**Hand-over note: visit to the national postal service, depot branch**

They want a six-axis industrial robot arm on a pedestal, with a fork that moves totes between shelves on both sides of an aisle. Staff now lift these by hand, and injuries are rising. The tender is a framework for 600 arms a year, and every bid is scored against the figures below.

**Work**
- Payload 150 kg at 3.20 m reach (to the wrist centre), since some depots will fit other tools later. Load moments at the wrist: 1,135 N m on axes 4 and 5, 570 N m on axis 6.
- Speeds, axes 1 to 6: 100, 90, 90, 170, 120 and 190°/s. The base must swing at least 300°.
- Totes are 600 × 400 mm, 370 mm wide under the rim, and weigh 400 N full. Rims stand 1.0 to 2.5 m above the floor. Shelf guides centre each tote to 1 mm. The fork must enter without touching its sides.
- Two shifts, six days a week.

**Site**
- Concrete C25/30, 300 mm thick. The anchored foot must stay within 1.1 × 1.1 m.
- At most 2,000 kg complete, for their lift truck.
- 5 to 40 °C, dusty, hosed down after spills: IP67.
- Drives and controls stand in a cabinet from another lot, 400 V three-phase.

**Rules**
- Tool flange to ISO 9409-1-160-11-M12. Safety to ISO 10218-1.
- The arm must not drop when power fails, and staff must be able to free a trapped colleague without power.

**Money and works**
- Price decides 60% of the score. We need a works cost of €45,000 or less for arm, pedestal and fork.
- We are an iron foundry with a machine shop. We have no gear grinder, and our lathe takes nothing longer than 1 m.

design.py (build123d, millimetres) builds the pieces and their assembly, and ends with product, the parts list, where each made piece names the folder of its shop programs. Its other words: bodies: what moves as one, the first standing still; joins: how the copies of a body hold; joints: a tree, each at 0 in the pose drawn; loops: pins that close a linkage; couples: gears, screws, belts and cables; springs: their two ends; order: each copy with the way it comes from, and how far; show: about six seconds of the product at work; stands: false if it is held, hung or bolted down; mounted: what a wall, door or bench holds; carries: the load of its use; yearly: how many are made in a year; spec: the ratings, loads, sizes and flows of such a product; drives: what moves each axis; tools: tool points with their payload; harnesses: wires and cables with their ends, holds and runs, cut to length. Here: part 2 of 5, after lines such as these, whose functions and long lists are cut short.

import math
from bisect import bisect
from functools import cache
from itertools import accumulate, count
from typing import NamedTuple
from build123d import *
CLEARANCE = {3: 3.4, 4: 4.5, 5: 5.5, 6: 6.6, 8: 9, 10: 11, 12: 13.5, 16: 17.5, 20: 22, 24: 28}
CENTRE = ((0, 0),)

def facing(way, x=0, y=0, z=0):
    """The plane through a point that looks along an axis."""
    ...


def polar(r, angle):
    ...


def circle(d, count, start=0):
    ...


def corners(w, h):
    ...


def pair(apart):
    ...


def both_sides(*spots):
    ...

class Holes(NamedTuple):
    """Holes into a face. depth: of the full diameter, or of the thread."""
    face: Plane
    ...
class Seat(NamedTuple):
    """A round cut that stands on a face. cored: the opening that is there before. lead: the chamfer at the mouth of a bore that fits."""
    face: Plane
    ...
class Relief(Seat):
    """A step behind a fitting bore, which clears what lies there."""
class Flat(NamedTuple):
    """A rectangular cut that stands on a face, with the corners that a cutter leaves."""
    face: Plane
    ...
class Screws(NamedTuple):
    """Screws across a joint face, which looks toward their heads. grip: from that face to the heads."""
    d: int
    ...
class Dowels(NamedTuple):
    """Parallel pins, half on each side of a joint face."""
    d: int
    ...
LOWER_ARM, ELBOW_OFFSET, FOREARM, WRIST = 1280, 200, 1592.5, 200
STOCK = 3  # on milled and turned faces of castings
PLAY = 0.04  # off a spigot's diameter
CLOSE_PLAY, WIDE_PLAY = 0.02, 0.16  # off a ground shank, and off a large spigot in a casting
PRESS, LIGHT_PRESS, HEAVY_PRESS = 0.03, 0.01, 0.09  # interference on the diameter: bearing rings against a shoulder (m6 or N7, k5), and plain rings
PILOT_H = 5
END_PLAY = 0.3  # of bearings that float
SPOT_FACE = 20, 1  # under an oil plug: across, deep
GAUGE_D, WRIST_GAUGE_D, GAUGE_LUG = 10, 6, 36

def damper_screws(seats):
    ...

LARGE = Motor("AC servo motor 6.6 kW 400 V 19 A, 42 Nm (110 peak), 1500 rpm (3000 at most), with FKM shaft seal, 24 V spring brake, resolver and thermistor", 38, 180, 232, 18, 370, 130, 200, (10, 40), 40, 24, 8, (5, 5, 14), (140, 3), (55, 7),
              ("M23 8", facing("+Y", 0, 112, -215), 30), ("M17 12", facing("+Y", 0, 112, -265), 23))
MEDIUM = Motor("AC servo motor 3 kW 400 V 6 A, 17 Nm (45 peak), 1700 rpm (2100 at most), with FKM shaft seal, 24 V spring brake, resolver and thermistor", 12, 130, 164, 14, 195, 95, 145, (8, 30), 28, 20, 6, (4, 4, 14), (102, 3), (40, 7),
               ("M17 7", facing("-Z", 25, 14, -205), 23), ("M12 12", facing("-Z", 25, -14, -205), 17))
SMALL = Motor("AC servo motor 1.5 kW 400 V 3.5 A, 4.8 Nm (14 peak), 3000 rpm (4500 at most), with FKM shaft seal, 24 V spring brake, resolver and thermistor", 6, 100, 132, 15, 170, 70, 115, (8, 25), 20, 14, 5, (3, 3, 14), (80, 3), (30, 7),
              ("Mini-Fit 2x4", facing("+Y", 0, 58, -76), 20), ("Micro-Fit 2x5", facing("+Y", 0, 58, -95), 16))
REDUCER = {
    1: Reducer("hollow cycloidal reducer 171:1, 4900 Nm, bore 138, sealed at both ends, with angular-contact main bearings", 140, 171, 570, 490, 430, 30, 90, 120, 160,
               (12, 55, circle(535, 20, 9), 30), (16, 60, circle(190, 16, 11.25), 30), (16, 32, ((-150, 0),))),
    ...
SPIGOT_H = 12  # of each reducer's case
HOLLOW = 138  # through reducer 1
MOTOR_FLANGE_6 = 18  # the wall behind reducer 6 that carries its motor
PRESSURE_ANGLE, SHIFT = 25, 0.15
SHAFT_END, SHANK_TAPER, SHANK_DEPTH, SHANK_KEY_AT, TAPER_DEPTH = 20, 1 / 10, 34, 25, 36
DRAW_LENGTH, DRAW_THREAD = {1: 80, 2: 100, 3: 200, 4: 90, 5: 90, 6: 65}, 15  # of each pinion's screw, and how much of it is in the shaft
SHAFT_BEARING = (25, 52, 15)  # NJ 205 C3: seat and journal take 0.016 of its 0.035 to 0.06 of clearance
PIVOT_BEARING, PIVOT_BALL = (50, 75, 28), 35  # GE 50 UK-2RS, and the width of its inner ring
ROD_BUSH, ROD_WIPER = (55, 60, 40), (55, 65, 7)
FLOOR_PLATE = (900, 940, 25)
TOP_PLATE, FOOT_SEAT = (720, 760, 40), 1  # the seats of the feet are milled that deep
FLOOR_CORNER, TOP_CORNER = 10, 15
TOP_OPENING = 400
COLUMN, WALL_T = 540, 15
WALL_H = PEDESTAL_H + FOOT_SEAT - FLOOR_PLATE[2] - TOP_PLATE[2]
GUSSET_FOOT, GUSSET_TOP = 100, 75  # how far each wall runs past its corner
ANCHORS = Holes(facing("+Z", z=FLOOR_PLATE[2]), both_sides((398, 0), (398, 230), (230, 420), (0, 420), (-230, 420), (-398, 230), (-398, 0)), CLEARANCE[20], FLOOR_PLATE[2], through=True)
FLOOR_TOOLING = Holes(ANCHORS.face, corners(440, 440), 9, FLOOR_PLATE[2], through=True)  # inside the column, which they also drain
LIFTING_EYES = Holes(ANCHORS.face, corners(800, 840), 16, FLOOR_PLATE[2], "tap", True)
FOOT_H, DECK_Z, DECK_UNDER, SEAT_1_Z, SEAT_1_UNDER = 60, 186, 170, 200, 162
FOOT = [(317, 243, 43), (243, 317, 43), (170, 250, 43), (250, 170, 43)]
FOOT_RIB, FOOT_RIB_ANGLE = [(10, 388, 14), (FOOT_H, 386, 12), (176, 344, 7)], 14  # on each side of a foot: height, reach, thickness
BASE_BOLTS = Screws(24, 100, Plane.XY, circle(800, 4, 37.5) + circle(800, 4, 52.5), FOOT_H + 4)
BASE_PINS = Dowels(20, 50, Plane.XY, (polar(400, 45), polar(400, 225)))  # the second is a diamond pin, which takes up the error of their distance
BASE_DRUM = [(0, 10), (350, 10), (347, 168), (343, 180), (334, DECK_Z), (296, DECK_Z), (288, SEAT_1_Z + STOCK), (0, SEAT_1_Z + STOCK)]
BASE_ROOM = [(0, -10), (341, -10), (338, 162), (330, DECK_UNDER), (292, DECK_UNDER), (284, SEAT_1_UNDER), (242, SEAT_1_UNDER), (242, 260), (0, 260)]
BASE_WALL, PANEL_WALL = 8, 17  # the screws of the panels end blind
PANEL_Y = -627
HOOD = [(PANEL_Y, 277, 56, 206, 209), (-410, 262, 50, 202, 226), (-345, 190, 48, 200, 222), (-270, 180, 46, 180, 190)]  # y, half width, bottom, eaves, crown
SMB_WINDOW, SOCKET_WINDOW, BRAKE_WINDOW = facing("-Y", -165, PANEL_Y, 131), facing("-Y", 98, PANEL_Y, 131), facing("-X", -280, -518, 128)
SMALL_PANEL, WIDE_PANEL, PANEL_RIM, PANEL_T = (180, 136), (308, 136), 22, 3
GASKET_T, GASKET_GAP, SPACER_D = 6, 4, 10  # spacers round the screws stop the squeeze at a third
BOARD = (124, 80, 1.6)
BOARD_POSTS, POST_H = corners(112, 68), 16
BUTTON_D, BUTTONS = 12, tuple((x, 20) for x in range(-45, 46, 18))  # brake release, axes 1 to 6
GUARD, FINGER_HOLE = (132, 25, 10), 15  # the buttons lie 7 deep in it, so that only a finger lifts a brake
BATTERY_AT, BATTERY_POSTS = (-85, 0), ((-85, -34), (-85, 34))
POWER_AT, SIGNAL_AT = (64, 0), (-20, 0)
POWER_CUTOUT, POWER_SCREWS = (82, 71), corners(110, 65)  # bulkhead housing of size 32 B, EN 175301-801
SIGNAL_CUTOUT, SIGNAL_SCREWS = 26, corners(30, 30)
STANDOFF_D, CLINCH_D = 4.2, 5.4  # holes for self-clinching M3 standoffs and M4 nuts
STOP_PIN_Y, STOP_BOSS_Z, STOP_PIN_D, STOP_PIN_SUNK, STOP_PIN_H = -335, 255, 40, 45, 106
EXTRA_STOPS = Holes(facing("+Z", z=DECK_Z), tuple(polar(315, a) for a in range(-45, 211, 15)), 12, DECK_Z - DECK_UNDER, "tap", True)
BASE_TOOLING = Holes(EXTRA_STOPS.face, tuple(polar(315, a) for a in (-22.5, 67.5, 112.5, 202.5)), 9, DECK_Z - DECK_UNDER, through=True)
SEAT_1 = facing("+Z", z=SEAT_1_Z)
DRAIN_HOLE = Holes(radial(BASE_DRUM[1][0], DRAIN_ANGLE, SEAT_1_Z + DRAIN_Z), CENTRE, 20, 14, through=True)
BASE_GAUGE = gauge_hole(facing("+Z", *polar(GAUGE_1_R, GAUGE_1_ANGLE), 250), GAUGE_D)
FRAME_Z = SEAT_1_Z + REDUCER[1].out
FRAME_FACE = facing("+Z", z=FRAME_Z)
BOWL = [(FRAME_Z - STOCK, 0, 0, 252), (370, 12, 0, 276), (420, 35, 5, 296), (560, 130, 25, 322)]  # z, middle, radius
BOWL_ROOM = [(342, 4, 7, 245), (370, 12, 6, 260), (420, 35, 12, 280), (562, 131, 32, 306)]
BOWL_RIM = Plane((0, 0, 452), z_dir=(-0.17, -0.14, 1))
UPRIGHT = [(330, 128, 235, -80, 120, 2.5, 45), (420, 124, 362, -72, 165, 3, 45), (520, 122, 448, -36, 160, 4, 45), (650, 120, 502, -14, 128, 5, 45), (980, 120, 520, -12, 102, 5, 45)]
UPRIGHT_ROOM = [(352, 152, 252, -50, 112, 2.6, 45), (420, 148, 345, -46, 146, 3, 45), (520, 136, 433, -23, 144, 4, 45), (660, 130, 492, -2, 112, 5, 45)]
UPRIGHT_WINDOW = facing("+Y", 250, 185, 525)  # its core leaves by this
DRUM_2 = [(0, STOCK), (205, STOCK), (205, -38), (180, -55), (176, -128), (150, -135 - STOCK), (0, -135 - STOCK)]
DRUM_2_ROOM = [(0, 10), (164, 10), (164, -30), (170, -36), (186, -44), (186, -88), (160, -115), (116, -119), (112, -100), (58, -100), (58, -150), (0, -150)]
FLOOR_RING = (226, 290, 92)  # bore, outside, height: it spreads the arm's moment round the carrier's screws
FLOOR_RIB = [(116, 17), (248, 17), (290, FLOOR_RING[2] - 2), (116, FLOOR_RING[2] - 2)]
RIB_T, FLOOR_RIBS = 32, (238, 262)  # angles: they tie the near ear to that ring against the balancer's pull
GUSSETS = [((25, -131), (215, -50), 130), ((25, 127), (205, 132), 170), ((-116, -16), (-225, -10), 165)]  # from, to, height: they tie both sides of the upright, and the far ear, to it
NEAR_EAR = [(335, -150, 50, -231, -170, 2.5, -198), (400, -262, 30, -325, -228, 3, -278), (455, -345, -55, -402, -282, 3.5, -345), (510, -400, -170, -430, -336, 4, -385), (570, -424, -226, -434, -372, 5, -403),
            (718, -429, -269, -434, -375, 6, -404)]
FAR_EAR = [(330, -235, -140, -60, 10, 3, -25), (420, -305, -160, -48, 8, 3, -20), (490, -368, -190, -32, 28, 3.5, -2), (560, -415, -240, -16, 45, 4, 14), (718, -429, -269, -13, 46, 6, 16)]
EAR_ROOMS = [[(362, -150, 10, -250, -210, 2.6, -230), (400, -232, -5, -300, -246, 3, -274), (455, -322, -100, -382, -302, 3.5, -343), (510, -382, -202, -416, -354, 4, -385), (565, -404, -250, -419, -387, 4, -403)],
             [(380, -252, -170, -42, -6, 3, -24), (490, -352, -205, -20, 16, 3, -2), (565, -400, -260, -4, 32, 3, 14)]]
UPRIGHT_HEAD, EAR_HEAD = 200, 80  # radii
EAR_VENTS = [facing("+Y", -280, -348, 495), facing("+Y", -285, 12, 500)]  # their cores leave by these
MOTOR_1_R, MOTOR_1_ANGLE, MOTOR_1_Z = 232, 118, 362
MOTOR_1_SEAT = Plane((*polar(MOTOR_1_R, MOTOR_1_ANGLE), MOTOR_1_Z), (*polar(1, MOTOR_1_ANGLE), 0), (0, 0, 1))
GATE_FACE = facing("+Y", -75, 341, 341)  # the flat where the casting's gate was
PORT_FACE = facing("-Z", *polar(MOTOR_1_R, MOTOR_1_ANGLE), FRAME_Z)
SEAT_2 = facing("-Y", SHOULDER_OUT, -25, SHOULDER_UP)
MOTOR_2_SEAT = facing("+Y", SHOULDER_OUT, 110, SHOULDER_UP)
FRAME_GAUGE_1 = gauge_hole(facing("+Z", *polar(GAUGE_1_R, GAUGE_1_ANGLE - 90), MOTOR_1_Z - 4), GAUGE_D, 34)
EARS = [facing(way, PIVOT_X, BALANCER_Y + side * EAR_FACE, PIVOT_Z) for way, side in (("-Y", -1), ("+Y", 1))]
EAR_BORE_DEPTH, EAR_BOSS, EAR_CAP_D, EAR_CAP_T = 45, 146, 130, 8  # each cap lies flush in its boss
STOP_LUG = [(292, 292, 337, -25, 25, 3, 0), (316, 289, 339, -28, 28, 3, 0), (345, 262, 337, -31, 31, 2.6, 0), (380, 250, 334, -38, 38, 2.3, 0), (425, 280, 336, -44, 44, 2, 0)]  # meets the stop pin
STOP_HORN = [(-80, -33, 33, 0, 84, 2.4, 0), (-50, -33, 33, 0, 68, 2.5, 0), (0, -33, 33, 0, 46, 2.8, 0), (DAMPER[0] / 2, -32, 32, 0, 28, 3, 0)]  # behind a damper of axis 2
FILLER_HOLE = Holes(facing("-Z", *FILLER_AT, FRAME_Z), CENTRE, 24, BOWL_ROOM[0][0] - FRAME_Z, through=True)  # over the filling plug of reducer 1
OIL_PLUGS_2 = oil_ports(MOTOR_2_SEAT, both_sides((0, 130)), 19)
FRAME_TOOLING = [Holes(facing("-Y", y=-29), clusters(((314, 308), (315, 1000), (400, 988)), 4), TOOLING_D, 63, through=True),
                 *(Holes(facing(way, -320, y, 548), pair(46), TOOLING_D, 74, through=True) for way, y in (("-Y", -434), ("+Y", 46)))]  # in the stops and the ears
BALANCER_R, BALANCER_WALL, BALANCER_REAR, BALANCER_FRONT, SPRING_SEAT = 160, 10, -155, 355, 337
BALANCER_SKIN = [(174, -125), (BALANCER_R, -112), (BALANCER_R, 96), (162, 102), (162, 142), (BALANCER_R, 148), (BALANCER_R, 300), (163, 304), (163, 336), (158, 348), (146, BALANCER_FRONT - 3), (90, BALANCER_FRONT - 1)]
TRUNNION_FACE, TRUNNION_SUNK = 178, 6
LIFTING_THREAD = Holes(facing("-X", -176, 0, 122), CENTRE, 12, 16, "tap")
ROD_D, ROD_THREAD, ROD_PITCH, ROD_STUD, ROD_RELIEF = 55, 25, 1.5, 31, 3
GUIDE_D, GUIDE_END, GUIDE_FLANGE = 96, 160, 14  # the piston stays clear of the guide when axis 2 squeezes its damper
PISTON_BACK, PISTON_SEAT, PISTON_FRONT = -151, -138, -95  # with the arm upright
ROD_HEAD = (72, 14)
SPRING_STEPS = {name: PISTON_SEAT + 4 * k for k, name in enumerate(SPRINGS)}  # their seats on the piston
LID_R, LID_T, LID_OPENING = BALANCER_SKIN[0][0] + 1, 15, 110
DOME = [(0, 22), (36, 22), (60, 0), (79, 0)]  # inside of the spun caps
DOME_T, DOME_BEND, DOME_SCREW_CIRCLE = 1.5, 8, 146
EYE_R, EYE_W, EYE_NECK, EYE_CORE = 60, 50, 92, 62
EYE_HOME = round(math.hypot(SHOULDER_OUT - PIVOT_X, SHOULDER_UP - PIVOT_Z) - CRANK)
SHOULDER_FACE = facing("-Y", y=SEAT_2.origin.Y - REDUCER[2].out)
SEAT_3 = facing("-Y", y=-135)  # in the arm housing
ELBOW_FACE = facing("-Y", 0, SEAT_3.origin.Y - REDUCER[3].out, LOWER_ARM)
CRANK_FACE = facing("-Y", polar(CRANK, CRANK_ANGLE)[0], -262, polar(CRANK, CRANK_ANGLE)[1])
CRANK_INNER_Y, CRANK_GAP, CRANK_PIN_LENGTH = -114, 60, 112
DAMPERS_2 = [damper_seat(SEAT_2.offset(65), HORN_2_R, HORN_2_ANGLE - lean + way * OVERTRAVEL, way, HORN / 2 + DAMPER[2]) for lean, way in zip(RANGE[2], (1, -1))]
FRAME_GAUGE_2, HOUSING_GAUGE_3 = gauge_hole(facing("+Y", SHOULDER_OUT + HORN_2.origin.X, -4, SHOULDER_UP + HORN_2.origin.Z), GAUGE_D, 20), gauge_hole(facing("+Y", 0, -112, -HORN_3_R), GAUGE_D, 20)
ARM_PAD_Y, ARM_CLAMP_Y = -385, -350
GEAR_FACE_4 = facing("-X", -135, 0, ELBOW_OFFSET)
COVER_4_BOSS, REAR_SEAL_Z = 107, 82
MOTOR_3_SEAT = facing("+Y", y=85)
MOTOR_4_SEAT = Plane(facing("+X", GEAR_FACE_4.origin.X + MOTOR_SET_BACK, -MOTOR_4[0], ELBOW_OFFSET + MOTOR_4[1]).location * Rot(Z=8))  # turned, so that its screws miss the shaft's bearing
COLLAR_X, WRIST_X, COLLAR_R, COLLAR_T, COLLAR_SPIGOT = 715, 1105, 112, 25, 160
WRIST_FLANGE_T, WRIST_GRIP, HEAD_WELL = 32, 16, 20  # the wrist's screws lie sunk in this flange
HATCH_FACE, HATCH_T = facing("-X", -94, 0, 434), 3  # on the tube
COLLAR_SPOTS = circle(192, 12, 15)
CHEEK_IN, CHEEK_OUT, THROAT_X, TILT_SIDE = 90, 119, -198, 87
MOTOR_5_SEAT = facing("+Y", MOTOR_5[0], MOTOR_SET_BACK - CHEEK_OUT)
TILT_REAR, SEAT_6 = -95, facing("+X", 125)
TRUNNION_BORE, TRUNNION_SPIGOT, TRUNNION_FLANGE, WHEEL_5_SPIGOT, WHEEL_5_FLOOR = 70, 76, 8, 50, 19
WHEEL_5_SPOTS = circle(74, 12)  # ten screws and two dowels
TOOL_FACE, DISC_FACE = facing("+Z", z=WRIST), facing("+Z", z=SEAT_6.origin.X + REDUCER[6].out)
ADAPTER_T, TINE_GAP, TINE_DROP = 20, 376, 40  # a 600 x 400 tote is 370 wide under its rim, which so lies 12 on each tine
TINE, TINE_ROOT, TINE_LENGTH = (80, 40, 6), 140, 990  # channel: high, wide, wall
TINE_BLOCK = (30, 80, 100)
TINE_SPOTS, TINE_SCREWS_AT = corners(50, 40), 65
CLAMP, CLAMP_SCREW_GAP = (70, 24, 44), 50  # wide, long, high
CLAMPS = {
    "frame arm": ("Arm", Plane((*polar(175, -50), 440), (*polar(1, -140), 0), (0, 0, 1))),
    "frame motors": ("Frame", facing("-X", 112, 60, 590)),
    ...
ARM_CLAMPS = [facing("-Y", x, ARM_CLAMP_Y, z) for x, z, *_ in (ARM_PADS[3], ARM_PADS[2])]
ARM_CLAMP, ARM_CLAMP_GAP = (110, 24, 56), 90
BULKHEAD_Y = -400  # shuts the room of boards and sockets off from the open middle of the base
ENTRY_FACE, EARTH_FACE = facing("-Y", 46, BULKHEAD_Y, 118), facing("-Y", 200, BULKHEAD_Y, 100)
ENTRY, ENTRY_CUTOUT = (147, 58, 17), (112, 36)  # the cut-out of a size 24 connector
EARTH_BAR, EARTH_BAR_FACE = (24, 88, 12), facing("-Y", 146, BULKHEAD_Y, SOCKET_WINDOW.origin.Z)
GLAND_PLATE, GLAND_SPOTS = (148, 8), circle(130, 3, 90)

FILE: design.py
# ---------------------------------------------------------------- screws and pins

CASE_SCREWS = {1: REDUCER[1].case_on(SEAT_1), 2: REDUCER[2].case_on(SEAT_2), 3: REDUCER[3].case_on(SEAT_3), 6: REDUCER[6].case_on(SEAT_6)}
LINK_FACES = {1: FRAME_FACE, 2: SHOULDER_FACE, 3: ELBOW_FACE, 6: DISC_FACE}
LINK_SCREWS = {k: REDUCER[k].link_on(face) for k, face in LINK_FACES.items()}
LINK_PINS = {k: REDUCER[k].dowel_on(face) for k, face in LINK_FACES.items()}
MOTOR_6_SEAT = facing("-X", SEAT_6.origin.X - REDUCER[6].back - MOTOR_FLANGE_6)
MOTORS = {1: (LARGE, MOTOR_1_SEAT), 2: (LARGE, MOTOR_2_SEAT), 3: (LARGE, MOTOR_3_SEAT), 4: (MEDIUM, MOTOR_4_SEAT), 5: (MEDIUM, MOTOR_5_SEAT), 6: (SMALL, MOTOR_6_SEAT)}
MOTOR_AXES = {"Large": (1, 2, 3), "Medium": (4, 5), "Small": (6,)}
MOTOR_SCREWS = {k: motor.screws(seat) for k, (motor, seat) in MOTORS.items()}
MOTOR_SCREWS[3] = MOTOR_SCREWS[3]._replace(length=30)
DRAW_SCREWS = {k: Screws(MOTORS[k][0].draw_screw, length, facing("+Z", z=SHAFT_END - TAPER_DEPTH), CENTRE, length - DRAW_THREAD) for k, length in DRAW_LENGTH.items()}
INPUT_REACH = {1: 66, 2: 85, 3: 190, 6: 42}  # from the motor's face to the end of the reducer's input gear
SMB_SCREWS, SOCKET_PLATE_SCREWS, BRAKE_SCREWS = [Screws(6, 16, face, corners(w - PANEL_RIM, h - PANEL_RIM) + both_sides((0, (h - PANEL_RIM) / 2)), PANEL_T + GASKET_GAP)
                                                 for face, (w, h) in ((SMB_WINDOW, SMALL_PANEL), (SOCKET_WINDOW, WIDE_PANEL), (BRAKE_WINDOW, SMALL_PANEL))]
SOCKET_SCREWS = Screws(4, 12, SOCKET_WINDOW.offset(GASKET_GAP + PANEL_T), tuple((at[0] + x, at[1] + y) for at, spots in ((POWER_AT, POWER_SCREWS), (SIGNAL_AT, SIGNAL_SCREWS)) for x, y in spots), 6)
GUARD_SCREWS = Screws(4, 20, BRAKE_WINDOW.offset(GASKET_GAP + PANEL_T), tuple((x, BUTTONS[0][1]) for x, _ in pair(118)), GUARD[2])
STOP_PIN_SCREW = Screws(10, 110, facing("+Z", 0, STOP_PIN_Y, STOP_BOSS_Z - STOP_PIN_SUNK), CENTRE, 95)
TRUNNION_SCREWS = [Screws(16, 65, facing(way, y=side * (TRUNNION_FACE - TRUNNION_SUNK)), CENTRE, 45) for way, side in (("-Y", -1), ("+Y", 1))]
LID_SCREWS = Screws(10, 35, facing("-Z", z=BALANCER_REAR), circle(322, 12, 15), LID_T)
LID_CAP_SCREWS = Screws(5, 10, LID_SCREWS.face.offset(LID_T), circle(DOME_SCREW_CIRCLE, 4, 45), DOME_T)
GUIDE_SCREWS = Screws(8, 20, facing("+Z", z=BALANCER_FRONT), circle(140, 6), 5)
CRANK_SCREW = Screws(16, 110, CRANK_FACE.offset(-CRANK_PIN_LENGTH), CENTRE, 86)
ARM_CLAMP_SCREWS = [Screws(8, 50, face, pair(ARM_CLAMP_GAP), ARM_CLAMP_Y - ARM_PAD_Y) for face in ARM_CLAMPS]
CLAMP_SCREWS = {name: Screws(6, 55, face, pair(CLAMP_SCREW_GAP), CLAMP[2]) for name, (_, face) in CLAMPS.items()}
ENTRY_SCREWS, EARTH_SCREW = Screws(5, 25, ENTRY_FACE, corners(130, 32), ENTRY[2]), Screws(6, 10, EARTH_FACE, CENTRE, 0.8)
EARTH_BAR_SCREWS = Screws(5, 20, EARTH_BAR_FACE, both_sides((0, 38)), EARTH_BAR[2])
REAR_GLAND_SCREWS = Screws(6, 20, GEAR_FACE_4.offset(COVER_4_BOSS), GLAND_SPOTS, GLAND_PLATE[1])
FRONT_GLAND_SCREWS = Screws(6, 20, facing("+Z", z=WRIST_X + PILOT_H), GLAND_SPOTS, GLAND_PLATE[1])
COLLAR_SCREWS, COLLAR_PIN = Screws(12, 50, facing("+Z", z=COLLAR_X), COLLAR_SPOTS, COLLAR_T), Dowels(10, 24, facing("+Z", z=COLLAR_X), ((96, 0),))
WRIST_SCREWS, WRIST_PIN = Screws(12, 50, facing("-Z", z=WRIST_X), COLLAR_SPOTS, WRIST_GRIP), Dowels(10, 24, facing("+Z", z=WRIST_X), ((96, 0),))
HATCH_SCREWS = Screws(5, 10, HATCH_FACE, corners(76, 52) + corners(44, 150), HATCH_T)
# Class 12.9 at 65 kN each: they hold 3600 N m on the degreased face (friction 0.15) and 2400 on an oily one (0.1), against the drive's peak of 1800, without the dowels.
WHEEL_5_SCREWS = Screws(12, 70, facing("-Y", y=-TILT_SIDE), WHEEL_5_SPOTS[1:6] + WHEEL_5_SPOTS[7:], CHEEK_OUT - TILT_SIDE + WHEEL_5_FLOOR)
WHEEL_5_PINS = Dowels(10, 35, WHEEL_5_SCREWS.face, WHEEL_5_SPOTS[::6], 0.5)  # shut in between two blind holes
HOLLOW_TRUNNION_SCREWS = Screws(6, 50, facing("+Y", y=TILT_SIDE), circle(88, 6, 30), CHEEK_OUT - TILT_SIDE + TRUNNION_FLANGE)
TILT_CAP_SCREWS = Screws(5, 10, facing("-X", TILT_REAR), LID_CAP_SCREWS.spots, DOME_T)
ADAPTER_SCREWS, ADAPTER_PIN = Screws(12, 35, TOOL_FACE, circle(160, 6), ADAPTER_T), Dowels(12, 24, TOOL_FACE, ((0, 80),))
BLOCK_SCREWS = [Screws(10, 45, facing("-Z", side * (TINE_GAP - TINE_BLOCK[0]) / 2, -TINE_DROP, WRIST + ADAPTER_T), ((0, -28), (0, 0), (0, 28)), ADAPTER_T) for side in (1, -1)]
TINE_SCREWS = [Screws(8, 25, Plane((side * TINE_GAP / 2, -TINE_DROP, WRIST + ADAPTER_T + TINE_SCREWS_AT), (0, side, 0), (side, 0, 0)), TINE_SPOTS, TINE[2]) for side in (1, -1)]


# ---------------------------------------------------------------- ways of building

def section(x, y0, y1, z0, z1, n, mid, slope, side, spans, crowd):
    """The outline across X at x: y0 to y1 wide at height mid, z0 to z1 high. n: 2 an ellipse, 3 full, 6 nearly square; (above, below) if they differ. Both halves lean in from mid by slope, the draft.
    crowd: how much the spline's points gather in the corners."""
    y, half, edges = (y0 + y1) / 2, (y1 - y0) / 2, []
    for high, power in zip((z1 - mid, z0 - mid), n if isinstance(n, tuple) else (n, n)):
        if abs(high) < 1e-6:
            edges.append(Edge.make_line((x, y1, mid), (x, y0, mid)))
            continue
        lean = min(slope * abs(high), 0.6 * half)
        turns = [k * math.pi / 400 for k in range(401)]
        rise = [abs(math.sin(t)) ** (2 / power) if 0 < k < 400 else 0 for k, t in enumerate(turns)]
        fine = [Vector(x, y + (half - lean * r) * math.copysign(abs(math.cos(t)) ** (2 / power), math.cos(t)), mid + high * r) for t, r in zip(turns, rise)]
        legs = [b - a for a, b in zip(fine, fine[1:])]
        bends = [math.radians(a.get_angle(b)) / 2 for a, b in zip(legs[:1] + legs, legs[1:] + legs[-1:])]
        run = [0, *accumulate(leg.length + crowd * (half + abs(high)) * bend for leg, bend in zip(legs, bends))]
        spots = [(bisect(run, s := run[-1] * k / spans) - 1, s) for k in range(1, spans)]
        points = [fine[0], *(fine[i] + (fine[i + 1] - fine[i]) * ((s - run[i]) / (run[i + 1] - run[i])) for i, s in spots), fine[-1]]
        ways = [Vector(0, -lean, way * high).normalized() * ((points[1] - points[0]).length if crowd else run[-1] / spans) for way in (1, -1)]
        edges.append(Edge.make_spline(points, ways, parameters=list(range(spans + 1)), scale=False))
    return Wire([edges[side < 0], Edge.make_line((x, y0, mid), (x, y1, mid))] if side else edges)


def rounded(s, depth, how):
    """Rows that close the end s over depth: a "dome", a barrel about "y" or "z" (which narrows at its tip, for draft), or "flat" with an edge of that radius."""
    x, y0, y1, z0, z1, n, mid = s
    y, out = (y0 + y1) / 2, []
    for f in (0.12, 0.2, 0.3, 0.4, 0.5, 0.6, 0.7, 0.8, 0.87, 0.93, 0.97, 0.99, 1):
        fy, fz = {"dome": (f, f), "y": (1, f), "z": (f, 1 - (1 - f) ** 4 * 1.3), "flat": (1, 1)}[how]
        edge = abs(depth) * (1 - f) * (how == "flat")
        out.append((x + depth * (1 - math.sqrt(1 - f * f)), y + (y0 - y) * fy + edge, y + (y1 - y) * fy - edge, mid + (z0 - mid) * fz + edge, mid + (z1 - mid) * fz - edge, n, mid))
    return out


def even(rows):
    """Rows at even steps, on curves that pass through the given ones and never overshoot them: a loft through uneven sections bulges."""
    flat = [(*r[:5], *(r[5] if isinstance(r[5], tuple) else (r[5], r[5])), r[6]) for r in rows]
    steps = [math.hypot(b[0] - a[0], max(abs(v - u) for u, v in zip(a[1:5], b[1:5]))) for a, b in zip(flat, flat[1:])]
    rates = [[(v - u) / h for u, v in zip(a, b)] for a, b, h in zip(flat, flat[1:], steps)]
    slopes = [rates[0], *([2 * p * q / (p + q) if p * q > 0 else 0 for p, q in zip(a, b)] for a, b in zip(rates, rates[1:])), rates[-1]]
    out, count = [], min(max(round(sum(steps) / 15), 20), 40)
    for i in range(count):
        s, k = i * sum(steps) / (count - 1), 0
        while k < len(steps) - 1 and s > steps[k]:
            s, k = s - steps[k], k + 1
        t, h = s / steps[k], steps[k]
        r = [(1 + 2 * t) * (1 - t) ** 2 * a + t * (1 - t) ** 2 * h * p + t * t * (3 - 2 * t) * b + t * t * (t - 1) * h * q for a, b, p, q in zip(flat[k], flat[k + 1], slopes[k], slopes[k + 1])]
        out.append((*r[:5], (r[5], r[6]), r[7]))
    return out


def laid(rows, wall, start, end, past):
    rows = [(*r[:5], r[5] if len(r) > 5 else 2.5, r[6] if len(r) > 6 else (r[3] + r[4]) / 2) for r in rows]
    if wall:
        slope = lambda k, i: (rows[min(k + 1, len(rows) - 1)][i] - rows[max(k - 1, 0)][i]) / (rows[min(k + 1, len(rows) - 1)][0] - rows[max(k - 1, 0)][0])
        rows = [(r[0], *(r[i] + wall * math.hypot(1, slope(k, i)) * (1 if i % 2 else -1) for i in range(1, 5)), *r[5:]) for k, r in enumerate(rows)]
    for way, how in ((1, start), (-1, end)):
        first, rest = (rows[0], rows[1:]) if way > 0 else (rows[-1], rows[-2::-1])
        first = (first[0] + way * (wall if how else -past * bool(wall)), *first[1:])
        rows = ((rounded(first, way * max(how[0] - wall, 1), how[1]) if how else [first]) + rest)[::way]
    return even(rows)


def body(rows, wall=0.0, start=None, end=None, side=0, past=1.0, draft=1.5, at=Plane.XY, spans=12, crowd=0):
    """A smooth solid along X through rows (x, y0, y1, z0, z1, n, mid); n and mid may be left off; mid = z0 (a flat bottom) is for solid bodies with square or dome ends only.
    start, end: (depth, "dome", "y", "z" or "flat") closes that end inside the first or last x, round or with an edge radius, and the next row lies further in than depth; None cuts it square and leaves it open.
    With wall: the room inside, which runs past an open end. side: 1 or -1 gives only what lies above or below mid; a room then reaches 1 past it, so that a half shell is the one less the other. at: where X, Y and Z lie."""
    rows = [(*r[:6], r[6] - side * bool(wall)) for r in laid(rows, wall, start, end, past)]
    near = [(rows[max(k - 1, 0)], rows[min(k + 1, len(rows) - 1)]) for k in range(len(rows))]
    steep = [min(math.hypot(1, max(abs(b[1] - a[1]), abs(b[2] - a[2])) / (b[0] - a[0])), 4) for a, b in near]
    return Solid.make_loft([at * section(*r, math.tan(math.radians(draft)) * s, side, spans, crowd) for r, s in zip(rows, steep)])


UPWARD = Plane((0, 0, 0), (0, 0, 1), (0, 1, 0))  # for rows (z, x0, x1, y0, y1)
FORWARD = Plane((0, 0, 0), (1, 0, 0), (0, -1, 0))  # for rows (x, z0, z1, -y1, -y0)


def turned(profile, on=Plane.XY):
    """The profile (radius, height) revolved about the plane's normal."""
    with BuildPart() as part:
        with BuildSketch(Plane(on.origin, on.x_dir, -on.y_dir)):
            Polygon(*dict.fromkeys(profile), align=None)
        revolve(axis=Axis(on.origin, on.z_dir))
    return part.part


def ring(bore, d, z0, z1, on=Plane.XY):
    return turned([(bore / 2, z0), (d / 2, z0), (d / 2, z1), (bore / 2, z1)], on)


def at(face, spot):
    """The same face, with its origin on the spot."""
    return Plane(face.from_local_coords(spot), face.x_dir, face.z_dir)


def boss(face, d, depth, stock=0):
    """A drafted round boss that carries the face."""
    return turned([(0, -depth), (d / 2 + depth / 30, -depth), (d / 2, stock), (0, stock)], face)


def pad(face, w, h, depth, stock=0, r=8, draft=0.03):
    """A drafted rectangular pad that carries the face."""
    with BuildPart() as part:
        for z, grow in ((-depth, depth * draft), (stock, 0)):
            with BuildSketch(face.offset(z)):
                RectangleRounded(w + 2 * grow, h + 2 * grow, r + grow)
        loft(ruled=True)
    return part.part


def hull(circles, inset=0):
    """The outline of a band stretched round circles (x, y, radius), given anticlockwise."""
    rounds = [(Vector(x, y), r - inset) for x, y, r in circles]
    if len(rounds) == 1:
        return Wire.make_circle(rounds[0][1], Plane(rounds[0][0]))
    pairs = list(zip(rounds, rounds[1:] + rounds[:1]))
    leaves = [math.degrees(math.atan2((b - a).Y, (b - a).X) - math.acos((r - s) / (b - a).length)) for (a, r), (b, s) in pairs]
    edges = []
    for k, ((a, r), (b, s)) in enumerate(pairs):
        arc = [a + Vector(polar(r, leaves[k - 1] + (leaves[k] - leaves[k - 1]) % 360 * t)) for t in (0, 0.5, 1)]
        edges += [Edge.make_three_point_arc(*arc), Edge.make_line(arc[2], b + Vector(polar(s, leaves[k])))]
    return Wire(edges)


def mound(circles, levels, on=Plane.XY, ruled=False):
    """A loft through that outline at levels (height, inset)."""
    return Solid.make_loft([on.offset(z) * hull(circles, inset) for z, inset in levels], ruled)


def hill(levels, on=Plane.XY, ruled=False):
    """A loft through levels (height, circles), each with an outline of its own."""
    return Solid.make_loft([on.offset(z) * hull(circles) for z, circles in levels], ruled)


def machine(*cuts):
    """Takes holes, seats and flats off the part that is being built."""
    add([cutter for cut in cuts for cutter in cut.cutters()], mode=Mode.SUBTRACT)


def machined(blank, *cuts):
    with BuildPart() as part:
        add(blank)
        machine(*cuts)
    return part.part


def bore(face, d, depth, cored=0, spots=CENTRE):
    """A fitting bore sunk into a face, with its lead-in."""
    return Seat(face.offset(-depth), d, depth, cored, 0.8, spots)


def spot_faces(ports):
    return Seat(ports.face, *SPOT_FACE, spots=ports.spots)


def shaft_bearing_seats(face, shafts, side=1):
    """side: -1 in a cover."""
    _, outside, width = SHAFT_BEARING
    spots = tuple((x, side * y) for x, y in shafts)
    return bore(face, outside - LIGHT_PRESS, width, spots=spots), Relief(face.offset(-width - 1), outside - 10, 1, spots=spots)


def reducer_seat(k, face, depth):
    """The bore for the case's spigot; behind it the cored wall is cut back from the reducer's body to that depth."""
    d, fit = REDUCER[k].body_d, SPIGOT_H + 2
    return bore(face, d, fit, d - 2 * STOCK - 1), Relief(face.offset(-depth), d - 1, depth - fit, d - 2 * STOCK - 1)


def flipped(face):
    return Plane(face.origin, face.x_dir, -face.z_dir)


def teeth(gear):
    """Involute teeth; one points along +x."""
    pitch_r, pressure = gear.module * gear.teeth / 2, math.radians(PRESSURE_ANGLE)
    base_r, root = pitch_r * math.cos(pressure), gear.tip - 2.25 * gear.module
    thick = gear.module * (math.pi / 2 + 2 * gear.shift * math.tan(pressure)) - gear.thinned

    def half(r):
        roll = math.acos(min(base_r / r, 1))
        return math.degrees(thick / 2 / pitch_r + math.tan(pressure) - pressure - math.tan(roll) + roll)

    foot, step, edges = max(root, base_r), 360 / gear.teeth, []
    heel = half(foot) + step / 30 * (foot > root)  # what the hob's round tip leaves on a pinion
    for k in range(gear.teeth):
        for side in (-1, 1):
            edges.append(Edge.make_three_point_arc(*(polar(r, k * step + side * half(r)) for r in (foot, 0.6 * foot + 0.4 * gear.tip, gear.tip))))
            if foot > root:
                edges.append(Edge.make_line(polar(root, k * step + side * heel), polar(foot, k * step + side * half(foot))))
        edges.append(Edge.make_three_point_arc(*(polar(gear.tip, k * step + side * half(gear.tip)) for side in (-1, 0, 1))))
        edges.append(Edge.make_line(polar(root, k * step + heel), polar(root, (k + 1) * step - heel)))
    return Solid.extrude(Pos(0, 0, gear.z0) * Face(Wire(edges)), (0, 0, gear.z1 - gear.z0))


# ---------------------------------------------------------------- pedestal

def make_floor_plate():
    with BuildPart() as part:
        with BuildSketch():
            RectangleRounded(*FLOOR_PLATE[:2], FLOOR_CORNER)
        extrude(amount=FLOOR_PLATE[2])
        machine(ANCHORS, FLOOR_TOOLING, LIFTING_EYES)
    return part.part


def make_pedestal_wall():
    with BuildPart() as part:
        with BuildSketch():
            butt = COLUMN / 2 - WALL_T
            Polygon((-COLUMN / 2 - GUSSET_FOOT, 0), (butt, 0), (butt, WALL_H), (-COLUMN / 2 - GUSSET_TOP, WALL_H), align=None)
        extrude(amount=WALL_T)
    return part.part


def under_feet(z, up, height):
    return [Flat(Plane((*polar(380, a), z), (*polar(1, a + 90), 0), (0, 0, up)), 200, 124, height) for a in (45, 135, 225, 315)]


TOP_FACE = facing("+Z", z=TOP_PLATE[2] - FOOT_SEAT)
TOP_SEATS = under_feet(TOP_FACE.origin.Z, 1, FOOT_SEAT)
TOP_TOOLING = Holes(TOP_FACE.offset(FOOT_SEAT), circle(450, 4), 9, TOP_PLATE[2], through=True)
TOP_HOLES = [BASE_BOLTS.tapped(TOP_FACE, TOP_FACE.origin.Z), BASE_PINS.below(TOP_FACE, TOP_FACE.origin.Z)]


def make_top_plate():
    with BuildPart() as part:
        with BuildSketch():
            RectangleRounded(*TOP_PLATE[:2], TOP_CORNER)
            Circle(TOP_OPENING / 2, mode=Mode.SUBTRACT)
        extrude(amount=TOP_PLATE[2])
        machine(*TOP_SEATS, TOP_TOOLING, *TOP_HOLES)
    return part.part


# ---------------------------------------------------------------- base

def hood(wall=0):
    """The box behind the drum that holds the boards and sockets; with wall, the room in it."""
    with BuildPart() as part:
        for y, half, bottom, eaves, crown in HOOD:
            half, bottom, eaves, crown = half - wall, bottom + wall, eaves - wall, crown - wall
            if wall and y > BULKHEAD_Y:
                eaves, crown = DECK_UNDER - 6, DECK_UNDER - 2
            with BuildSketch(facing("-Y", y=max(y, PANEL_Y + PANEL_WALL * bool(wall)))) as outline:
                Polygon((-half, bottom), (half, bottom), (half - 4, eaves), (half / 2, crown), (-half / 2, crown), (4 - half, eaves), align=None)
                fillet([v for v in outline.vertices() if abs(v.X) > 0.8 * half], 8)
        loft(ruled=True)
    return part.part


@cache
def base_casting():
    with BuildPart() as rooms:
        add(hood(BASE_WALL))
        add([pad(ENTRY_FACE, 700, 300, BASE_WALL), pad(ENTRY_FACE, ENTRY[0] + 4, ENTRY[1], PANEL_WALL), boss(EARTH_FACE, 20, PANEL_WALL + 2), pad(EARTH_BAR_FACE, EARTH_BAR[0] + 4, EARTH_BAR[1] + 4, PANEL_WALL)], mode=Mode.SUBTRACT)
    with BuildPart() as part:
        add([turned(BASE_DRUM), hood()])
        with PolarLocations(0, 4):
            add(mound(FOOT, [(-STOCK, 0), (FOOT_H + STOCK, 2)]))
        add([boss(facing("+Z", 0, STOP_PIN_Y, STOP_BOSS_Z), 72, 80, STOCK), boss(BASE_GAUGE.face, 48, 190, STOCK)])
        add([turned(BASE_ROOM), rooms.part, pad(ENTRY_FACE, *ENTRY_CUTOUT, PANEL_WALL + 1, 1, 4, 0)], mode=Mode.SUBTRACT)
        add(pad(BRAKE_WINDOW, SMALL_PANEL[0] + 6, SMALL_PANEL[1] + 2, PANEL_WALL + 4))
        for face, (w, h) in ((SMB_WINDOW, SMALL_PANEL), (SOCKET_WINDOW, WIDE_PANEL), (BRAKE_WINDOW, SMALL_PANEL)):
            with BuildSketch(face):
                RectangleRounded(w - 2 * PANEL_RIM, h - 2 * PANEL_RIM, 6)
            extrude(amount=-36, mode=Mode.SUBTRACT)
        for angle in (37.5, 127.5, 217.5, 307.5):  # a rib over each foot
            with BuildSketch(Plane.XZ.rotated((0, 0, angle))):
                Polygon((344, 14), (342, DECK_UNDER + 4), (262, DECK_UNDER + 4), (325, 14), align=None)
            extrude(amount=7, both=True)
        for angle in (foot + side * FOOT_RIB_ANGLE for foot in range(45, 360, 90) for side in (-1, 1)):
            if polar(BASE_DRUM[1][0], angle)[1] > HOOD[-1][0]:
                for z, reach, thick in FOOT_RIB:
                    with BuildSketch(facing("+Z", z=z).rotated((0, 0, angle))):
                        Polygon(*both_sides((reach, thick / 2), (342, thick / 2)), align=None)
                loft(ruled=True)
    return part.part


BASE_CUTS = [
    *under_feet(0, -1, STOCK), BASE_PINS.above(),
    Seat(SEAT_1, 590, STOCK + 1, 484), bore(SEAT_1, REDUCER[1].body_d, SEAT_1_Z - SEAT_1_UNDER + 1, 484), CASE_SCREWS[1].tapped(),
    Seat(facing("+Z", z=FOOT_H), 48, STOCK + 1, spots=BASE_BOLTS.spots), Seat(facing("-Z", z=FOOT_H + 1), CLEARANCE[24], FOOT_H + 1, spots=BASE_BOLTS.spots),
    Seat(facing("+Z", 0, STOP_PIN_Y, STOP_BOSS_Z), 76, STOCK), bore(facing("+Z", 0, STOP_PIN_Y, STOP_BOSS_Z), STOP_PIN_D, STOP_PIN_SUNK), STOP_PIN_SCREW.tapped(),
    Seat(BASE_GAUGE.face, 52, STOCK), BASE_GAUGE, EXTRA_STOPS, DRAIN_HOLE, BASE_TOOLING, *(screws.tapped() for screws in (SMB_SCREWS, SOCKET_PLATE_SCREWS, BRAKE_SCREWS, ENTRY_SCREWS, EARTH_SCREW, EARTH_BAR_SCREWS)),
]


def make_base():
    return machined(base_casting(), *BASE_CUTS)


def panel(size, screws, posts, openings=()):
    """A flat plate that closes a window of the base, with holes for its clinch standoffs."""
    with BuildPart() as part:
        with BuildSketch():
            RectangleRounded(*size, 6)
            for spots, d in ((screws.spots, CLEARANCE[6]), (posts, STANDOFF_D), *openings):
                with Locations(*spots):
                    Circle(d / 2, mode=Mode.SUBTRACT)
        extrude(amount=PANEL_T)
    return part.part


def make_board_cover():
    return panel(SMALL_PANEL, SMB_SCREWS, BOARD_POSTS)


def make_brake_panel():
    return panel(SMALL_PANEL, BRAKE_SCREWS, BOARD_POSTS, [(BUTTONS, BUTTON_D + 0.2), (GUARD_SCREWS.spots, CLINCH_D)])


GUARD_HOLES = [Holes(facing("+Z", z=GUARD[2]), BUTTONS, FINGER_HOLE, GUARD[2], through=True), GUARD_SCREWS.clear(Plane.XY)]


def make_button_guard():
    with BuildPart() as part:
        with BuildSketch(), Locations((0, BUTTONS[0][1])):
            Rectangle(*GUARD[:2])
        extrude(amount=GUARD[2])
        machine(*GUARD_HOLES)
    return part.part


def make_connector_plate():
    with BuildPart() as part:
        add(panel(WIDE_PANEL, SOCKET_PLATE_SCREWS, BATTERY_POSTS, [([SIGNAL_AT], SIGNAL_CUTOUT), (SOCKET_SCREWS.spots, CLINCH_D)]))
        with BuildSketch(), Locations(POWER_AT):
            RectangleRounded(*POWER_CUTOUT, 3)
        extrude(amount=PANEL_T, mode=Mode.SUBTRACT)
    return part.part


def gasket(size, screws):
    """Closed-cell EPDM, drawn at its free thickness."""
    with BuildPart() as part:
        with BuildSketch():
            RectangleRounded(*size, 6)
            RectangleRounded(size[0] - 2 * PANEL_RIM, size[1] - 2 * PANEL_RIM, 6, mode=Mode.SUBTRACT)
            with Locations(*screws.spots):
                Circle(SPACER_D / 2, mode=Mode.SUBTRACT)
        extrude(amount=GASKET_T)
    return part.part


def make_small_gasket():
    return gasket(SMALL_PANEL, SMB_SCREWS)


def make_wide_gasket():
    return gasket(WIDE_PANEL, SOCKET_PLATE_SCREWS)


def bare_board():
    with BuildPart() as part:
        with BuildSketch():
            Rectangle(*BOARD[:2])
            with Locations(*BOARD_POSTS):
                Circle(1.6, mode=Mode.SUBTRACT)
        extrude(amount=BOARD[2])
    return part.part


def make_measurement_board():
    return bare_board()


def make_brake_board():
    return bare_board()


STOP_PIN = [((STOP_PIN_D - PLAY) / 2 - 1, 0), ((STOP_PIN_D - PLAY) / 2, 1), ((STOP_PIN_D - PLAY) / 2, STOP_PIN_H - 2), ((STOP_PIN_D - PLAY) / 2 - 2, STOP_PIN_H),
            (9, STOP_PIN_H), (9, STOP_PIN_SCREW.grip), (5.5, STOP_PIN_SCREW.grip), (5.5, 0)]


def make_stop_pin():
    return turned(STOP_PIN)


SLEEVE = [(66, -160), (68.8, -160), (68.8, PILOT_H), (78, PILOT_H), (78, 9.8), (66, 9.8), (63, 6.8), (63, -157)]  # from the carrier's face


def make_cable_sleeve():
    """Keeps the harness off the bore of reducer 1."""
    return turned(SLEEVE)


# ---------------------------------------------------------------- frame

def bowl(levels):
    with BuildPart() as part:
        for z, x, y, r in levels:
            with BuildSketch(Plane((x, y, z), (-1, -0.6, 0), (0, 0, 1))):
                Circle(r)
        loft()
    return part.part


def limb(rows, head=0):
    """The upright, an ear or a lug, through rows (z, x0, x1, y0, y1, n, mid); its head is round with that radius."""
    return body(rows, end=(head, "z") if head else None, at=UPWARD, spans=14, crowd=0.3)


def cored_room(rows, sides=24):
    """The room inside a limb, through such rows."""
    full = lambda v, n: math.copysign(abs(v) ** (2 / n), v)
    return Solid.make_loft([Wire.make_polygon([((x0 + x1 + (x1 - x0) * full(u, n)) / 2, mid + (y1 - mid if v > 0 else mid - y0) * full(v, n), z) for u, v in circle(2, sides)])
                            for z, x0, x1, y0, y1, (n, _), mid in even(rows)])


def damper_block(seat):
    """The horn behind a damper of axis 2, and its root, which runs out into the drum."""
    x, y, _ = SEAT_2.to_local_coords(seat.offset(-36).origin)
    return body(STOP_HORN, at=flipped(seat)), mound([(x, y, 52), (0.42 * x, 0.42 * y, 104)], [(-58, 3), (-3, 0)], SEAT_2)


def gauge_lug(hole, drum):
    """Carries a gauge hole beyond the rim of a drum."""
    x, y, z = drum.to_local_coords(hole.face.origin)
    return mound([(x, y, GAUGE_LUG / 2), (0.8 * x, 0.8 * y, 0.75 * GAUGE_LUG)], [(z, 0), (z + hole.depth, -0.5)], drum)

@cache
def frame_casting():
    with BuildPart() as room:
        add(cored_room(UPRIGHT_ROOM))
        add([ring(0, 390, -160, 10, SEAT_2), ring(0, 408, -37, 10, SEAT_2)], mode=Mode.SUBTRACT)
        add(pad(UPRIGHT_WINDOW, 120, 100, 90, r=38))
    with BuildPart() as part:
        add(bowl(BOWL))
        split(bisect_by=BOWL_RIM, keep=Keep.BOTTOM)
        add([bowl(BOWL_ROOM), pad(MOTOR_1_SEAT, 238, 238, 6, 200, 20, 0)], mode=Mode.SUBTRACT)
        add(ring(*FLOOR_RING[:2], 10, FLOOR_RING[2], FRAME_FACE) - ring(0, 224, 0, 100, MOTOR_1_SEAT))
        for angle in FLOOR_RIBS:
            with BuildSketch(Plane(FRAME_FACE.origin, polar(1, angle), polar(1, angle - 90))):
                Polygon(*FLOOR_RIB, align=None)
            extrude(amount=RIB_T / 2, both=True)
        for start, finish, height in GUSSETS:
            along = Vector(finish) - Vector(start)
            with BuildSketch(Plane((*start, FRAME_Z), along, along.cross(Vector(0, 0, 1)))):
                Polygon((0, 12), (along.length, 12), (along.length, height), (0, FLOOR_RING[2] - 2), align=None)
            extrude(amount=RIB_T / 2, both=True)
        add(limb(UPRIGHT, UPRIGHT_HEAD))
        add([limb(rows, EAR_HEAD) for rows in (NEAR_EAR, FAR_EAR)])
        add([boss(FRAME_FACE.offset(LINK_SCREWS[1].grip), 218, 20, STOCK), boss(MOTOR_1_SEAT, 220, 10, STOCK), pad(MOTOR_1_SEAT.offset(-4), 226, 244, 34, r=50, draft=0),
             boss(PORT_FACE, 156, 10, STOCK), *(boss(ear, EAR_BOSS, 20, EAR_CAP_T) for ear in EARS),
             turned(DRUM_2, SEAT_2), limb(STOP_LUG),
             *(solid for seat in DAMPERS_2 for solid in damper_block(seat)), gauge_lug(FRAME_GAUGE_2, SEAT_2), ring(0, GAUGE_LUG, -FRAME_GAUGE_1.depth, 0, FRAME_GAUGE_1.face),
             *(pad(CLAMPS[name][1], CLAMP[0] + 4, CLAMP[1] + 6, depth) for name, depth in (("frame arm", 108), ("frame motors", 20)))])
        add([*map(cored_room, EAR_ROOMS), *(ring(0, 40, -14, 35, vent) for vent in EAR_VENTS)], mode=Mode.SUBTRACT)
        add([room.part, turned(DRUM_2_ROOM, SEAT_2), ring(0, HOLLOW - 2 * STOCK, -10, 60, FRAME_FACE),
             turned([(0, STOCK), (162, STOCK), (185, 40), (0, 40)], MOTOR_2_SEAT), ring(0, LARGE.pilot - 2 * STOCK, -60, 10, MOTOR_1_SEAT),
             *(turned([(0, -70), (34, -70), (34, STOCK), (EAR_CAP_D / 2 - STOCK, STOCK), (EAR_CAP_D / 2 - STOCK, 20), (0, 20)], ear) for ear in EARS)], mode=Mode.SUBTRACT)
    return part.part


BACK_SEATS = [Seat(FRAME_FACE.offset(LINK_SCREWS[1].grip), 222, STOCK, HOLLOW), Seat(MOTOR_1_SEAT, 222, STOCK, LARGE.pilot)]
FRAME_CUTS = [
    Seat(flipped(FRAME_FACE), 572, STOCK, HOLLOW - 2 * STOCK), bore(flipped(FRAME_FACE), REDUCER[1].pilot, 10, HOLLOW - 2 * STOCK), Seat(flipped(FRAME_FACE).offset(-35), HOLLOW, 25, HOLLOW - 2 * STOCK),
    LINK_SCREWS[1].clear(flipped(FRAME_FACE).offset(-LINK_SCREWS[1].grip)), LINK_PINS[1].above(), FILLER_HOLE, *BACK_SEATS,
    Seat(PORT_FACE, 160, STOCK, LARGE.pilot - 2 * STOCK), bore(PORT_FACE, LARGE.pilot, MOTOR_1_Z - FRAME_Z + STOCK + 1, LARGE.pilot - 2 * STOCK), MOTOR_SCREWS[1].tapped(),
    Seat(SEAT_2, 414, STOCK + 2, 328), *reducer_seat(2, SEAT_2, 34), CASE_SCREWS[2].tapped(), FRAME_GAUGE_1, FRAME_GAUGE_2,
    Seat(MOTOR_2_SEAT, 320, STOCK, 116), bore(MOTOR_2_SEAT, LARGE.pilot, PILOT_H, 116), MOTOR_SCREWS[2].tapped(), OIL_PLUGS_2,
    *(cut for ear in EARS for cut in (Seat(ear, EAR_CAP_D + 1, EAR_CAP_T, 68), bore(ear, PIVOT_BEARING[1], EAR_BORE_DEPTH + END_PLAY, 68))),
    Seat(GATE_FACE, 52, STOCK + 1), *FRAME_TOOLING, *(screws.tapped() for screws in damper_screws(DAMPERS_2)), *(screws.tapped() for name, screws in CLAMP_SCREWS.items() if name.startswith("frame")),
]


def make_frame():
    return machined(frame_casting(), *FRAME_CUTS)


PORT_RING_H = MOTOR_1_Z - FRAME_Z - PILOT_H + 0.9  # the motor's pilot shuts it in
PORT_RING = [(25, 0), (LARGE.pilot / 2 - 1, 0), ((LARGE.pilot + HEAVY_PRESS) / 2, 3), ((LARGE.pilot + HEAVY_PRESS) / 2, PORT_RING_H), (50, PORT_RING_H), (25, 12)]


def make_port_ring():
    """Closes the bore under motor 1 against the reducer's port; the bore runs through, so that the motor's seat can be faced from below"""
    return turned(PORT_RING)


EAR_CAP_REACH = EAR_BORE_DEPTH - PIVOT_BEARING[2] - END_PLAY
EAR_CAP_R = (PIVOT_BEARING[1] + HEAVY_PRESS) / 2
EAR_CAP = [(0, EAR_CAP_T / 2), (33, EAR_CAP_T / 2), (33, -EAR_CAP_REACH), (EAR_CAP_R - 0.8, -EAR_CAP_REACH), (EAR_CAP_R, 2 - EAR_CAP_REACH), (EAR_CAP_R, 0), (EAR_CAP_D / 2 - 4, 0), (EAR_CAP_D / 2, 4),
           (EAR_CAP_D / 2, EAR_CAP_T - 0.5), (EAR_CAP_D / 2 - 0.5, EAR_CAP_T), (0, EAR_CAP_T)]


def make_ear_cap():
    """Pressed into the bearing's bore; a puller's hooks get under its bevelled rim. The shoulders of the two bores locate the balancer."""
    return turned(EAR_CAP)


# ---------------------------------------------------------------- balancer

TRUNNIONS = [screws.face.offset(TRUNNION_SUNK) for screws in TRUNNION_SCREWS]
SPRING_ROOM_R = BALANCER_R - BALANCER_WALL
BALANCER_HOUSING = [(SPRING_ROOM_R, BALANCER_REAR), (BALANCER_SKIN[0][0], BALANCER_REAR), *BALANCER_SKIN, (89, BALANCER_FRONT), (GUIDE_D / 2 + 1, BALANCER_FRONT), (GUIDE_D / 2, BALANCER_FRONT - 1),
                    (GUIDE_D / 2, SPRING_SEAT), (SPRING_ROOM_R - 3.5, SPRING_SEAT), (SPRING_ROOM_R, SPRING_SEAT - 6)]
BALANCER_HOLES = [LID_SCREWS.tapped(), GUIDE_SCREWS.tapped(through=BALANCER_FRONT - SPRING_SEAT), LIFTING_THREAD]
TRUNNION_CUTS = [cut for face, screws in zip(TRUNNIONS, TRUNNION_SCREWS) for cut in (Seat(face, 64, STOCK), bore(face, PIVOT_BEARING[0], TRUNNION_SUNK), screws.tapped(through=TRUNNION_FACE - TRUNNION_SUNK - SPRING_ROOM_R))]


def balancer_bosses():
    """They end inside the wall, so that the outer spring finds a smooth bore."""
    room = ring(0, 2 * SPRING_ROOM_R + BALANCER_WALL, BALANCER_REAR, BALANCER_FRONT)
    return [*(turned([(0, -30), (60, -30), (52, -9), (31, -6), (29, STOCK), (0, STOCK)], face) - room for face in TRUNNIONS), boss(LIFTING_THREAD.face, 28, 20)]


def make_balancer_housing():
    with BuildPart() as part:
        add(turned(BALANCER_HOUSING))
        add(balancer_bosses())
        machine(*TRUNNION_CUTS, *BALANCER_HOLES)
    return part.part


LID_THREADS = LID_CAP_SCREWS.tapped(facing("+Z", z=LID_T), LID_T)
JACK_THREADS = Holes(LID_THREADS.face, circle(140, 4), 10, LID_T, "tap", True)  # under the cap's flange: they hold the jack that takes the springs' pull off the pins


def make_balancer_lid():
    with BuildPart() as part:
        with BuildSketch():
            Circle(LID_R)
            Circle(LID_OPENING / 2, mode=Mode.SUBTRACT)
        extrude(amount=LID_T)
        machine(LID_SCREWS.clear(Plane.XY), LID_THREADS, JACK_THREADS)
    return part.part


def make_dome_cap():
    """Closes the balancer's lid, and the tilt body behind motor 6."""
    with BuildPart() as part:
        with BuildSketch(Plane.XZ) as wall:
            slant = DOME_T * math.tan(math.atan2(DOME[1][1], DOME[2][0] - DOME[1][0]) / 2)
            outside = [(r + slant * (0 < k < 3), z + DOME_T) for k, (r, z) in enumerate(DOME)]
            Polygon(*DOME, *reversed(outside), align=None)
            for corner, r in ((DOME[1], DOME_BEND), (DOME[2], DOME_BEND), (outside[1], DOME_BEND + DOME_T), (outside[2], DOME_BEND - DOME_T)):
                fillet(wall.vertices().sort_by_distance(corner)[0], r)
        revolve(axis=Axis.Z)
        machine(LID_CAP_SCREWS.clear(Plane.XY))
    return part.part


ROD_SHOULDER = PISTON_BACK + ROD_HEAD[1]
PISTON = [(38, PISTON_BACK), (145, PISTON_BACK), (145, PISTON_SEAT), (118, PISTON_SEAT), (117, SPRING_STEPS["Middle"]), (93, SPRING_STEPS["Middle"]),
          (92, SPRING_STEPS["Inner"]), (73, SPRING_STEPS["Inner"]), (70, PISTON_FRONT), (ROD_D / 2, PISTON_FRONT), (ROD_D / 2, ROD_SHOULDER + 1), (ROD_D / 2 + 1, ROD_SHOULDER), (38, ROD_SHOULDER)]


def make_piston():
    return turned(PISTON)


ROD_END = EYE_HOME - EYE_NECK
ROD_RUNS, RELIEF_R = ROD_D - 0.06, ROD_THREAD / 2 - 1.15  # f7 in the bushes; DIN 76
ROD = [(0, PISTON_BACK), (ROD_HEAD[0] / 2 - 1, PISTON_BACK), (ROD_HEAD[0] / 2, PISTON_BACK + 1), (ROD_HEAD[0] / 2, ROD_SHOULDER), ((ROD_D + 2 * PRESS) / 2, ROD_SHOULDER),
       ((ROD_D + 2 * PRESS) / 2, PISTON_FRONT), (ROD_RUNS / 2, PISTON_FRONT), (ROD_RUNS / 2, ROD_END - 3), (ROD_D / 2 - 1.5, ROD_END), (RELIEF_R, ROD_END), (RELIEF_R, ROD_END + ROD_RELIEF),
       (ROD_THREAD / 2, ROD_END + ROD_RELIEF), (ROD_THREAD / 2, ROD_END + ROD_STUD - 1), (ROD_THREAD / 2 - 1, ROD_END + ROD_STUD), (0, ROD_END + ROD_STUD)]
SPANNER_HOLES = Holes(facing("-Z", z=PISTON_BACK), pair(50), 8, 10)  # for the pin spanner that tightens the rod in its eye


def make_pull_rod():
    return machined(turned(ROD), SPANNER_HOLES)


GUIDE_NOSE = BALANCER_FRONT + GUIDE_FLANGE
BUSH_R, WIPER_R, WIPER_SEAT = ROD_BUSH[1] / 2, ROD_WIPER[1] / 2, GUIDE_NOSE - ROD_WIPER[2]
GUIDE = [(BUSH_R + 1, GUIDE_END), (38, GUIDE_END), (44, SPRING_SEAT - 10), ((GUIDE_D - WIDE_PLAY) / 2, SPRING_SEAT - 2), ((GUIDE_D - WIDE_PLAY) / 2, BALANCER_FRONT), (84, BALANCER_FRONT), (84, GUIDE_NOSE - 3), (81, GUIDE_NOSE),
         (WIPER_R + 0.5, GUIDE_NOSE), (WIPER_R, GUIDE_NOSE - 0.5), (WIPER_R, WIPER_SEAT), (BUSH_R + 0.5, WIPER_SEAT), (BUSH_R, WIPER_SEAT - 1), (BUSH_R, WIPER_SEAT - ROD_BUSH[2]),
         (BUSH_R - 1.5, WIPER_SEAT - ROD_BUSH[2]), (BUSH_R - 1.5, GUIDE_END + ROD_BUSH[2]), (BUSH_R, GUIDE_END + ROD_BUSH[2]), (BUSH_R, GUIDE_END + 1)]
GUIDE_CUTS = [Seat(GUIDE_SCREWS.face.offset(GUIDE_SCREWS.grip), 16, GUIDE_FLANGE - GUIDE_SCREWS.grip, spots=GUIDE_SCREWS.spots), GUIDE_SCREWS.clear()]


def make_guide_sleeve():
    return machined(turned(GUIDE), *GUIDE_CUTS)


EYE_FACE, EYE_END = facing("+Z", z=EYE_W / 2), facing("-X", -EYE_NECK)
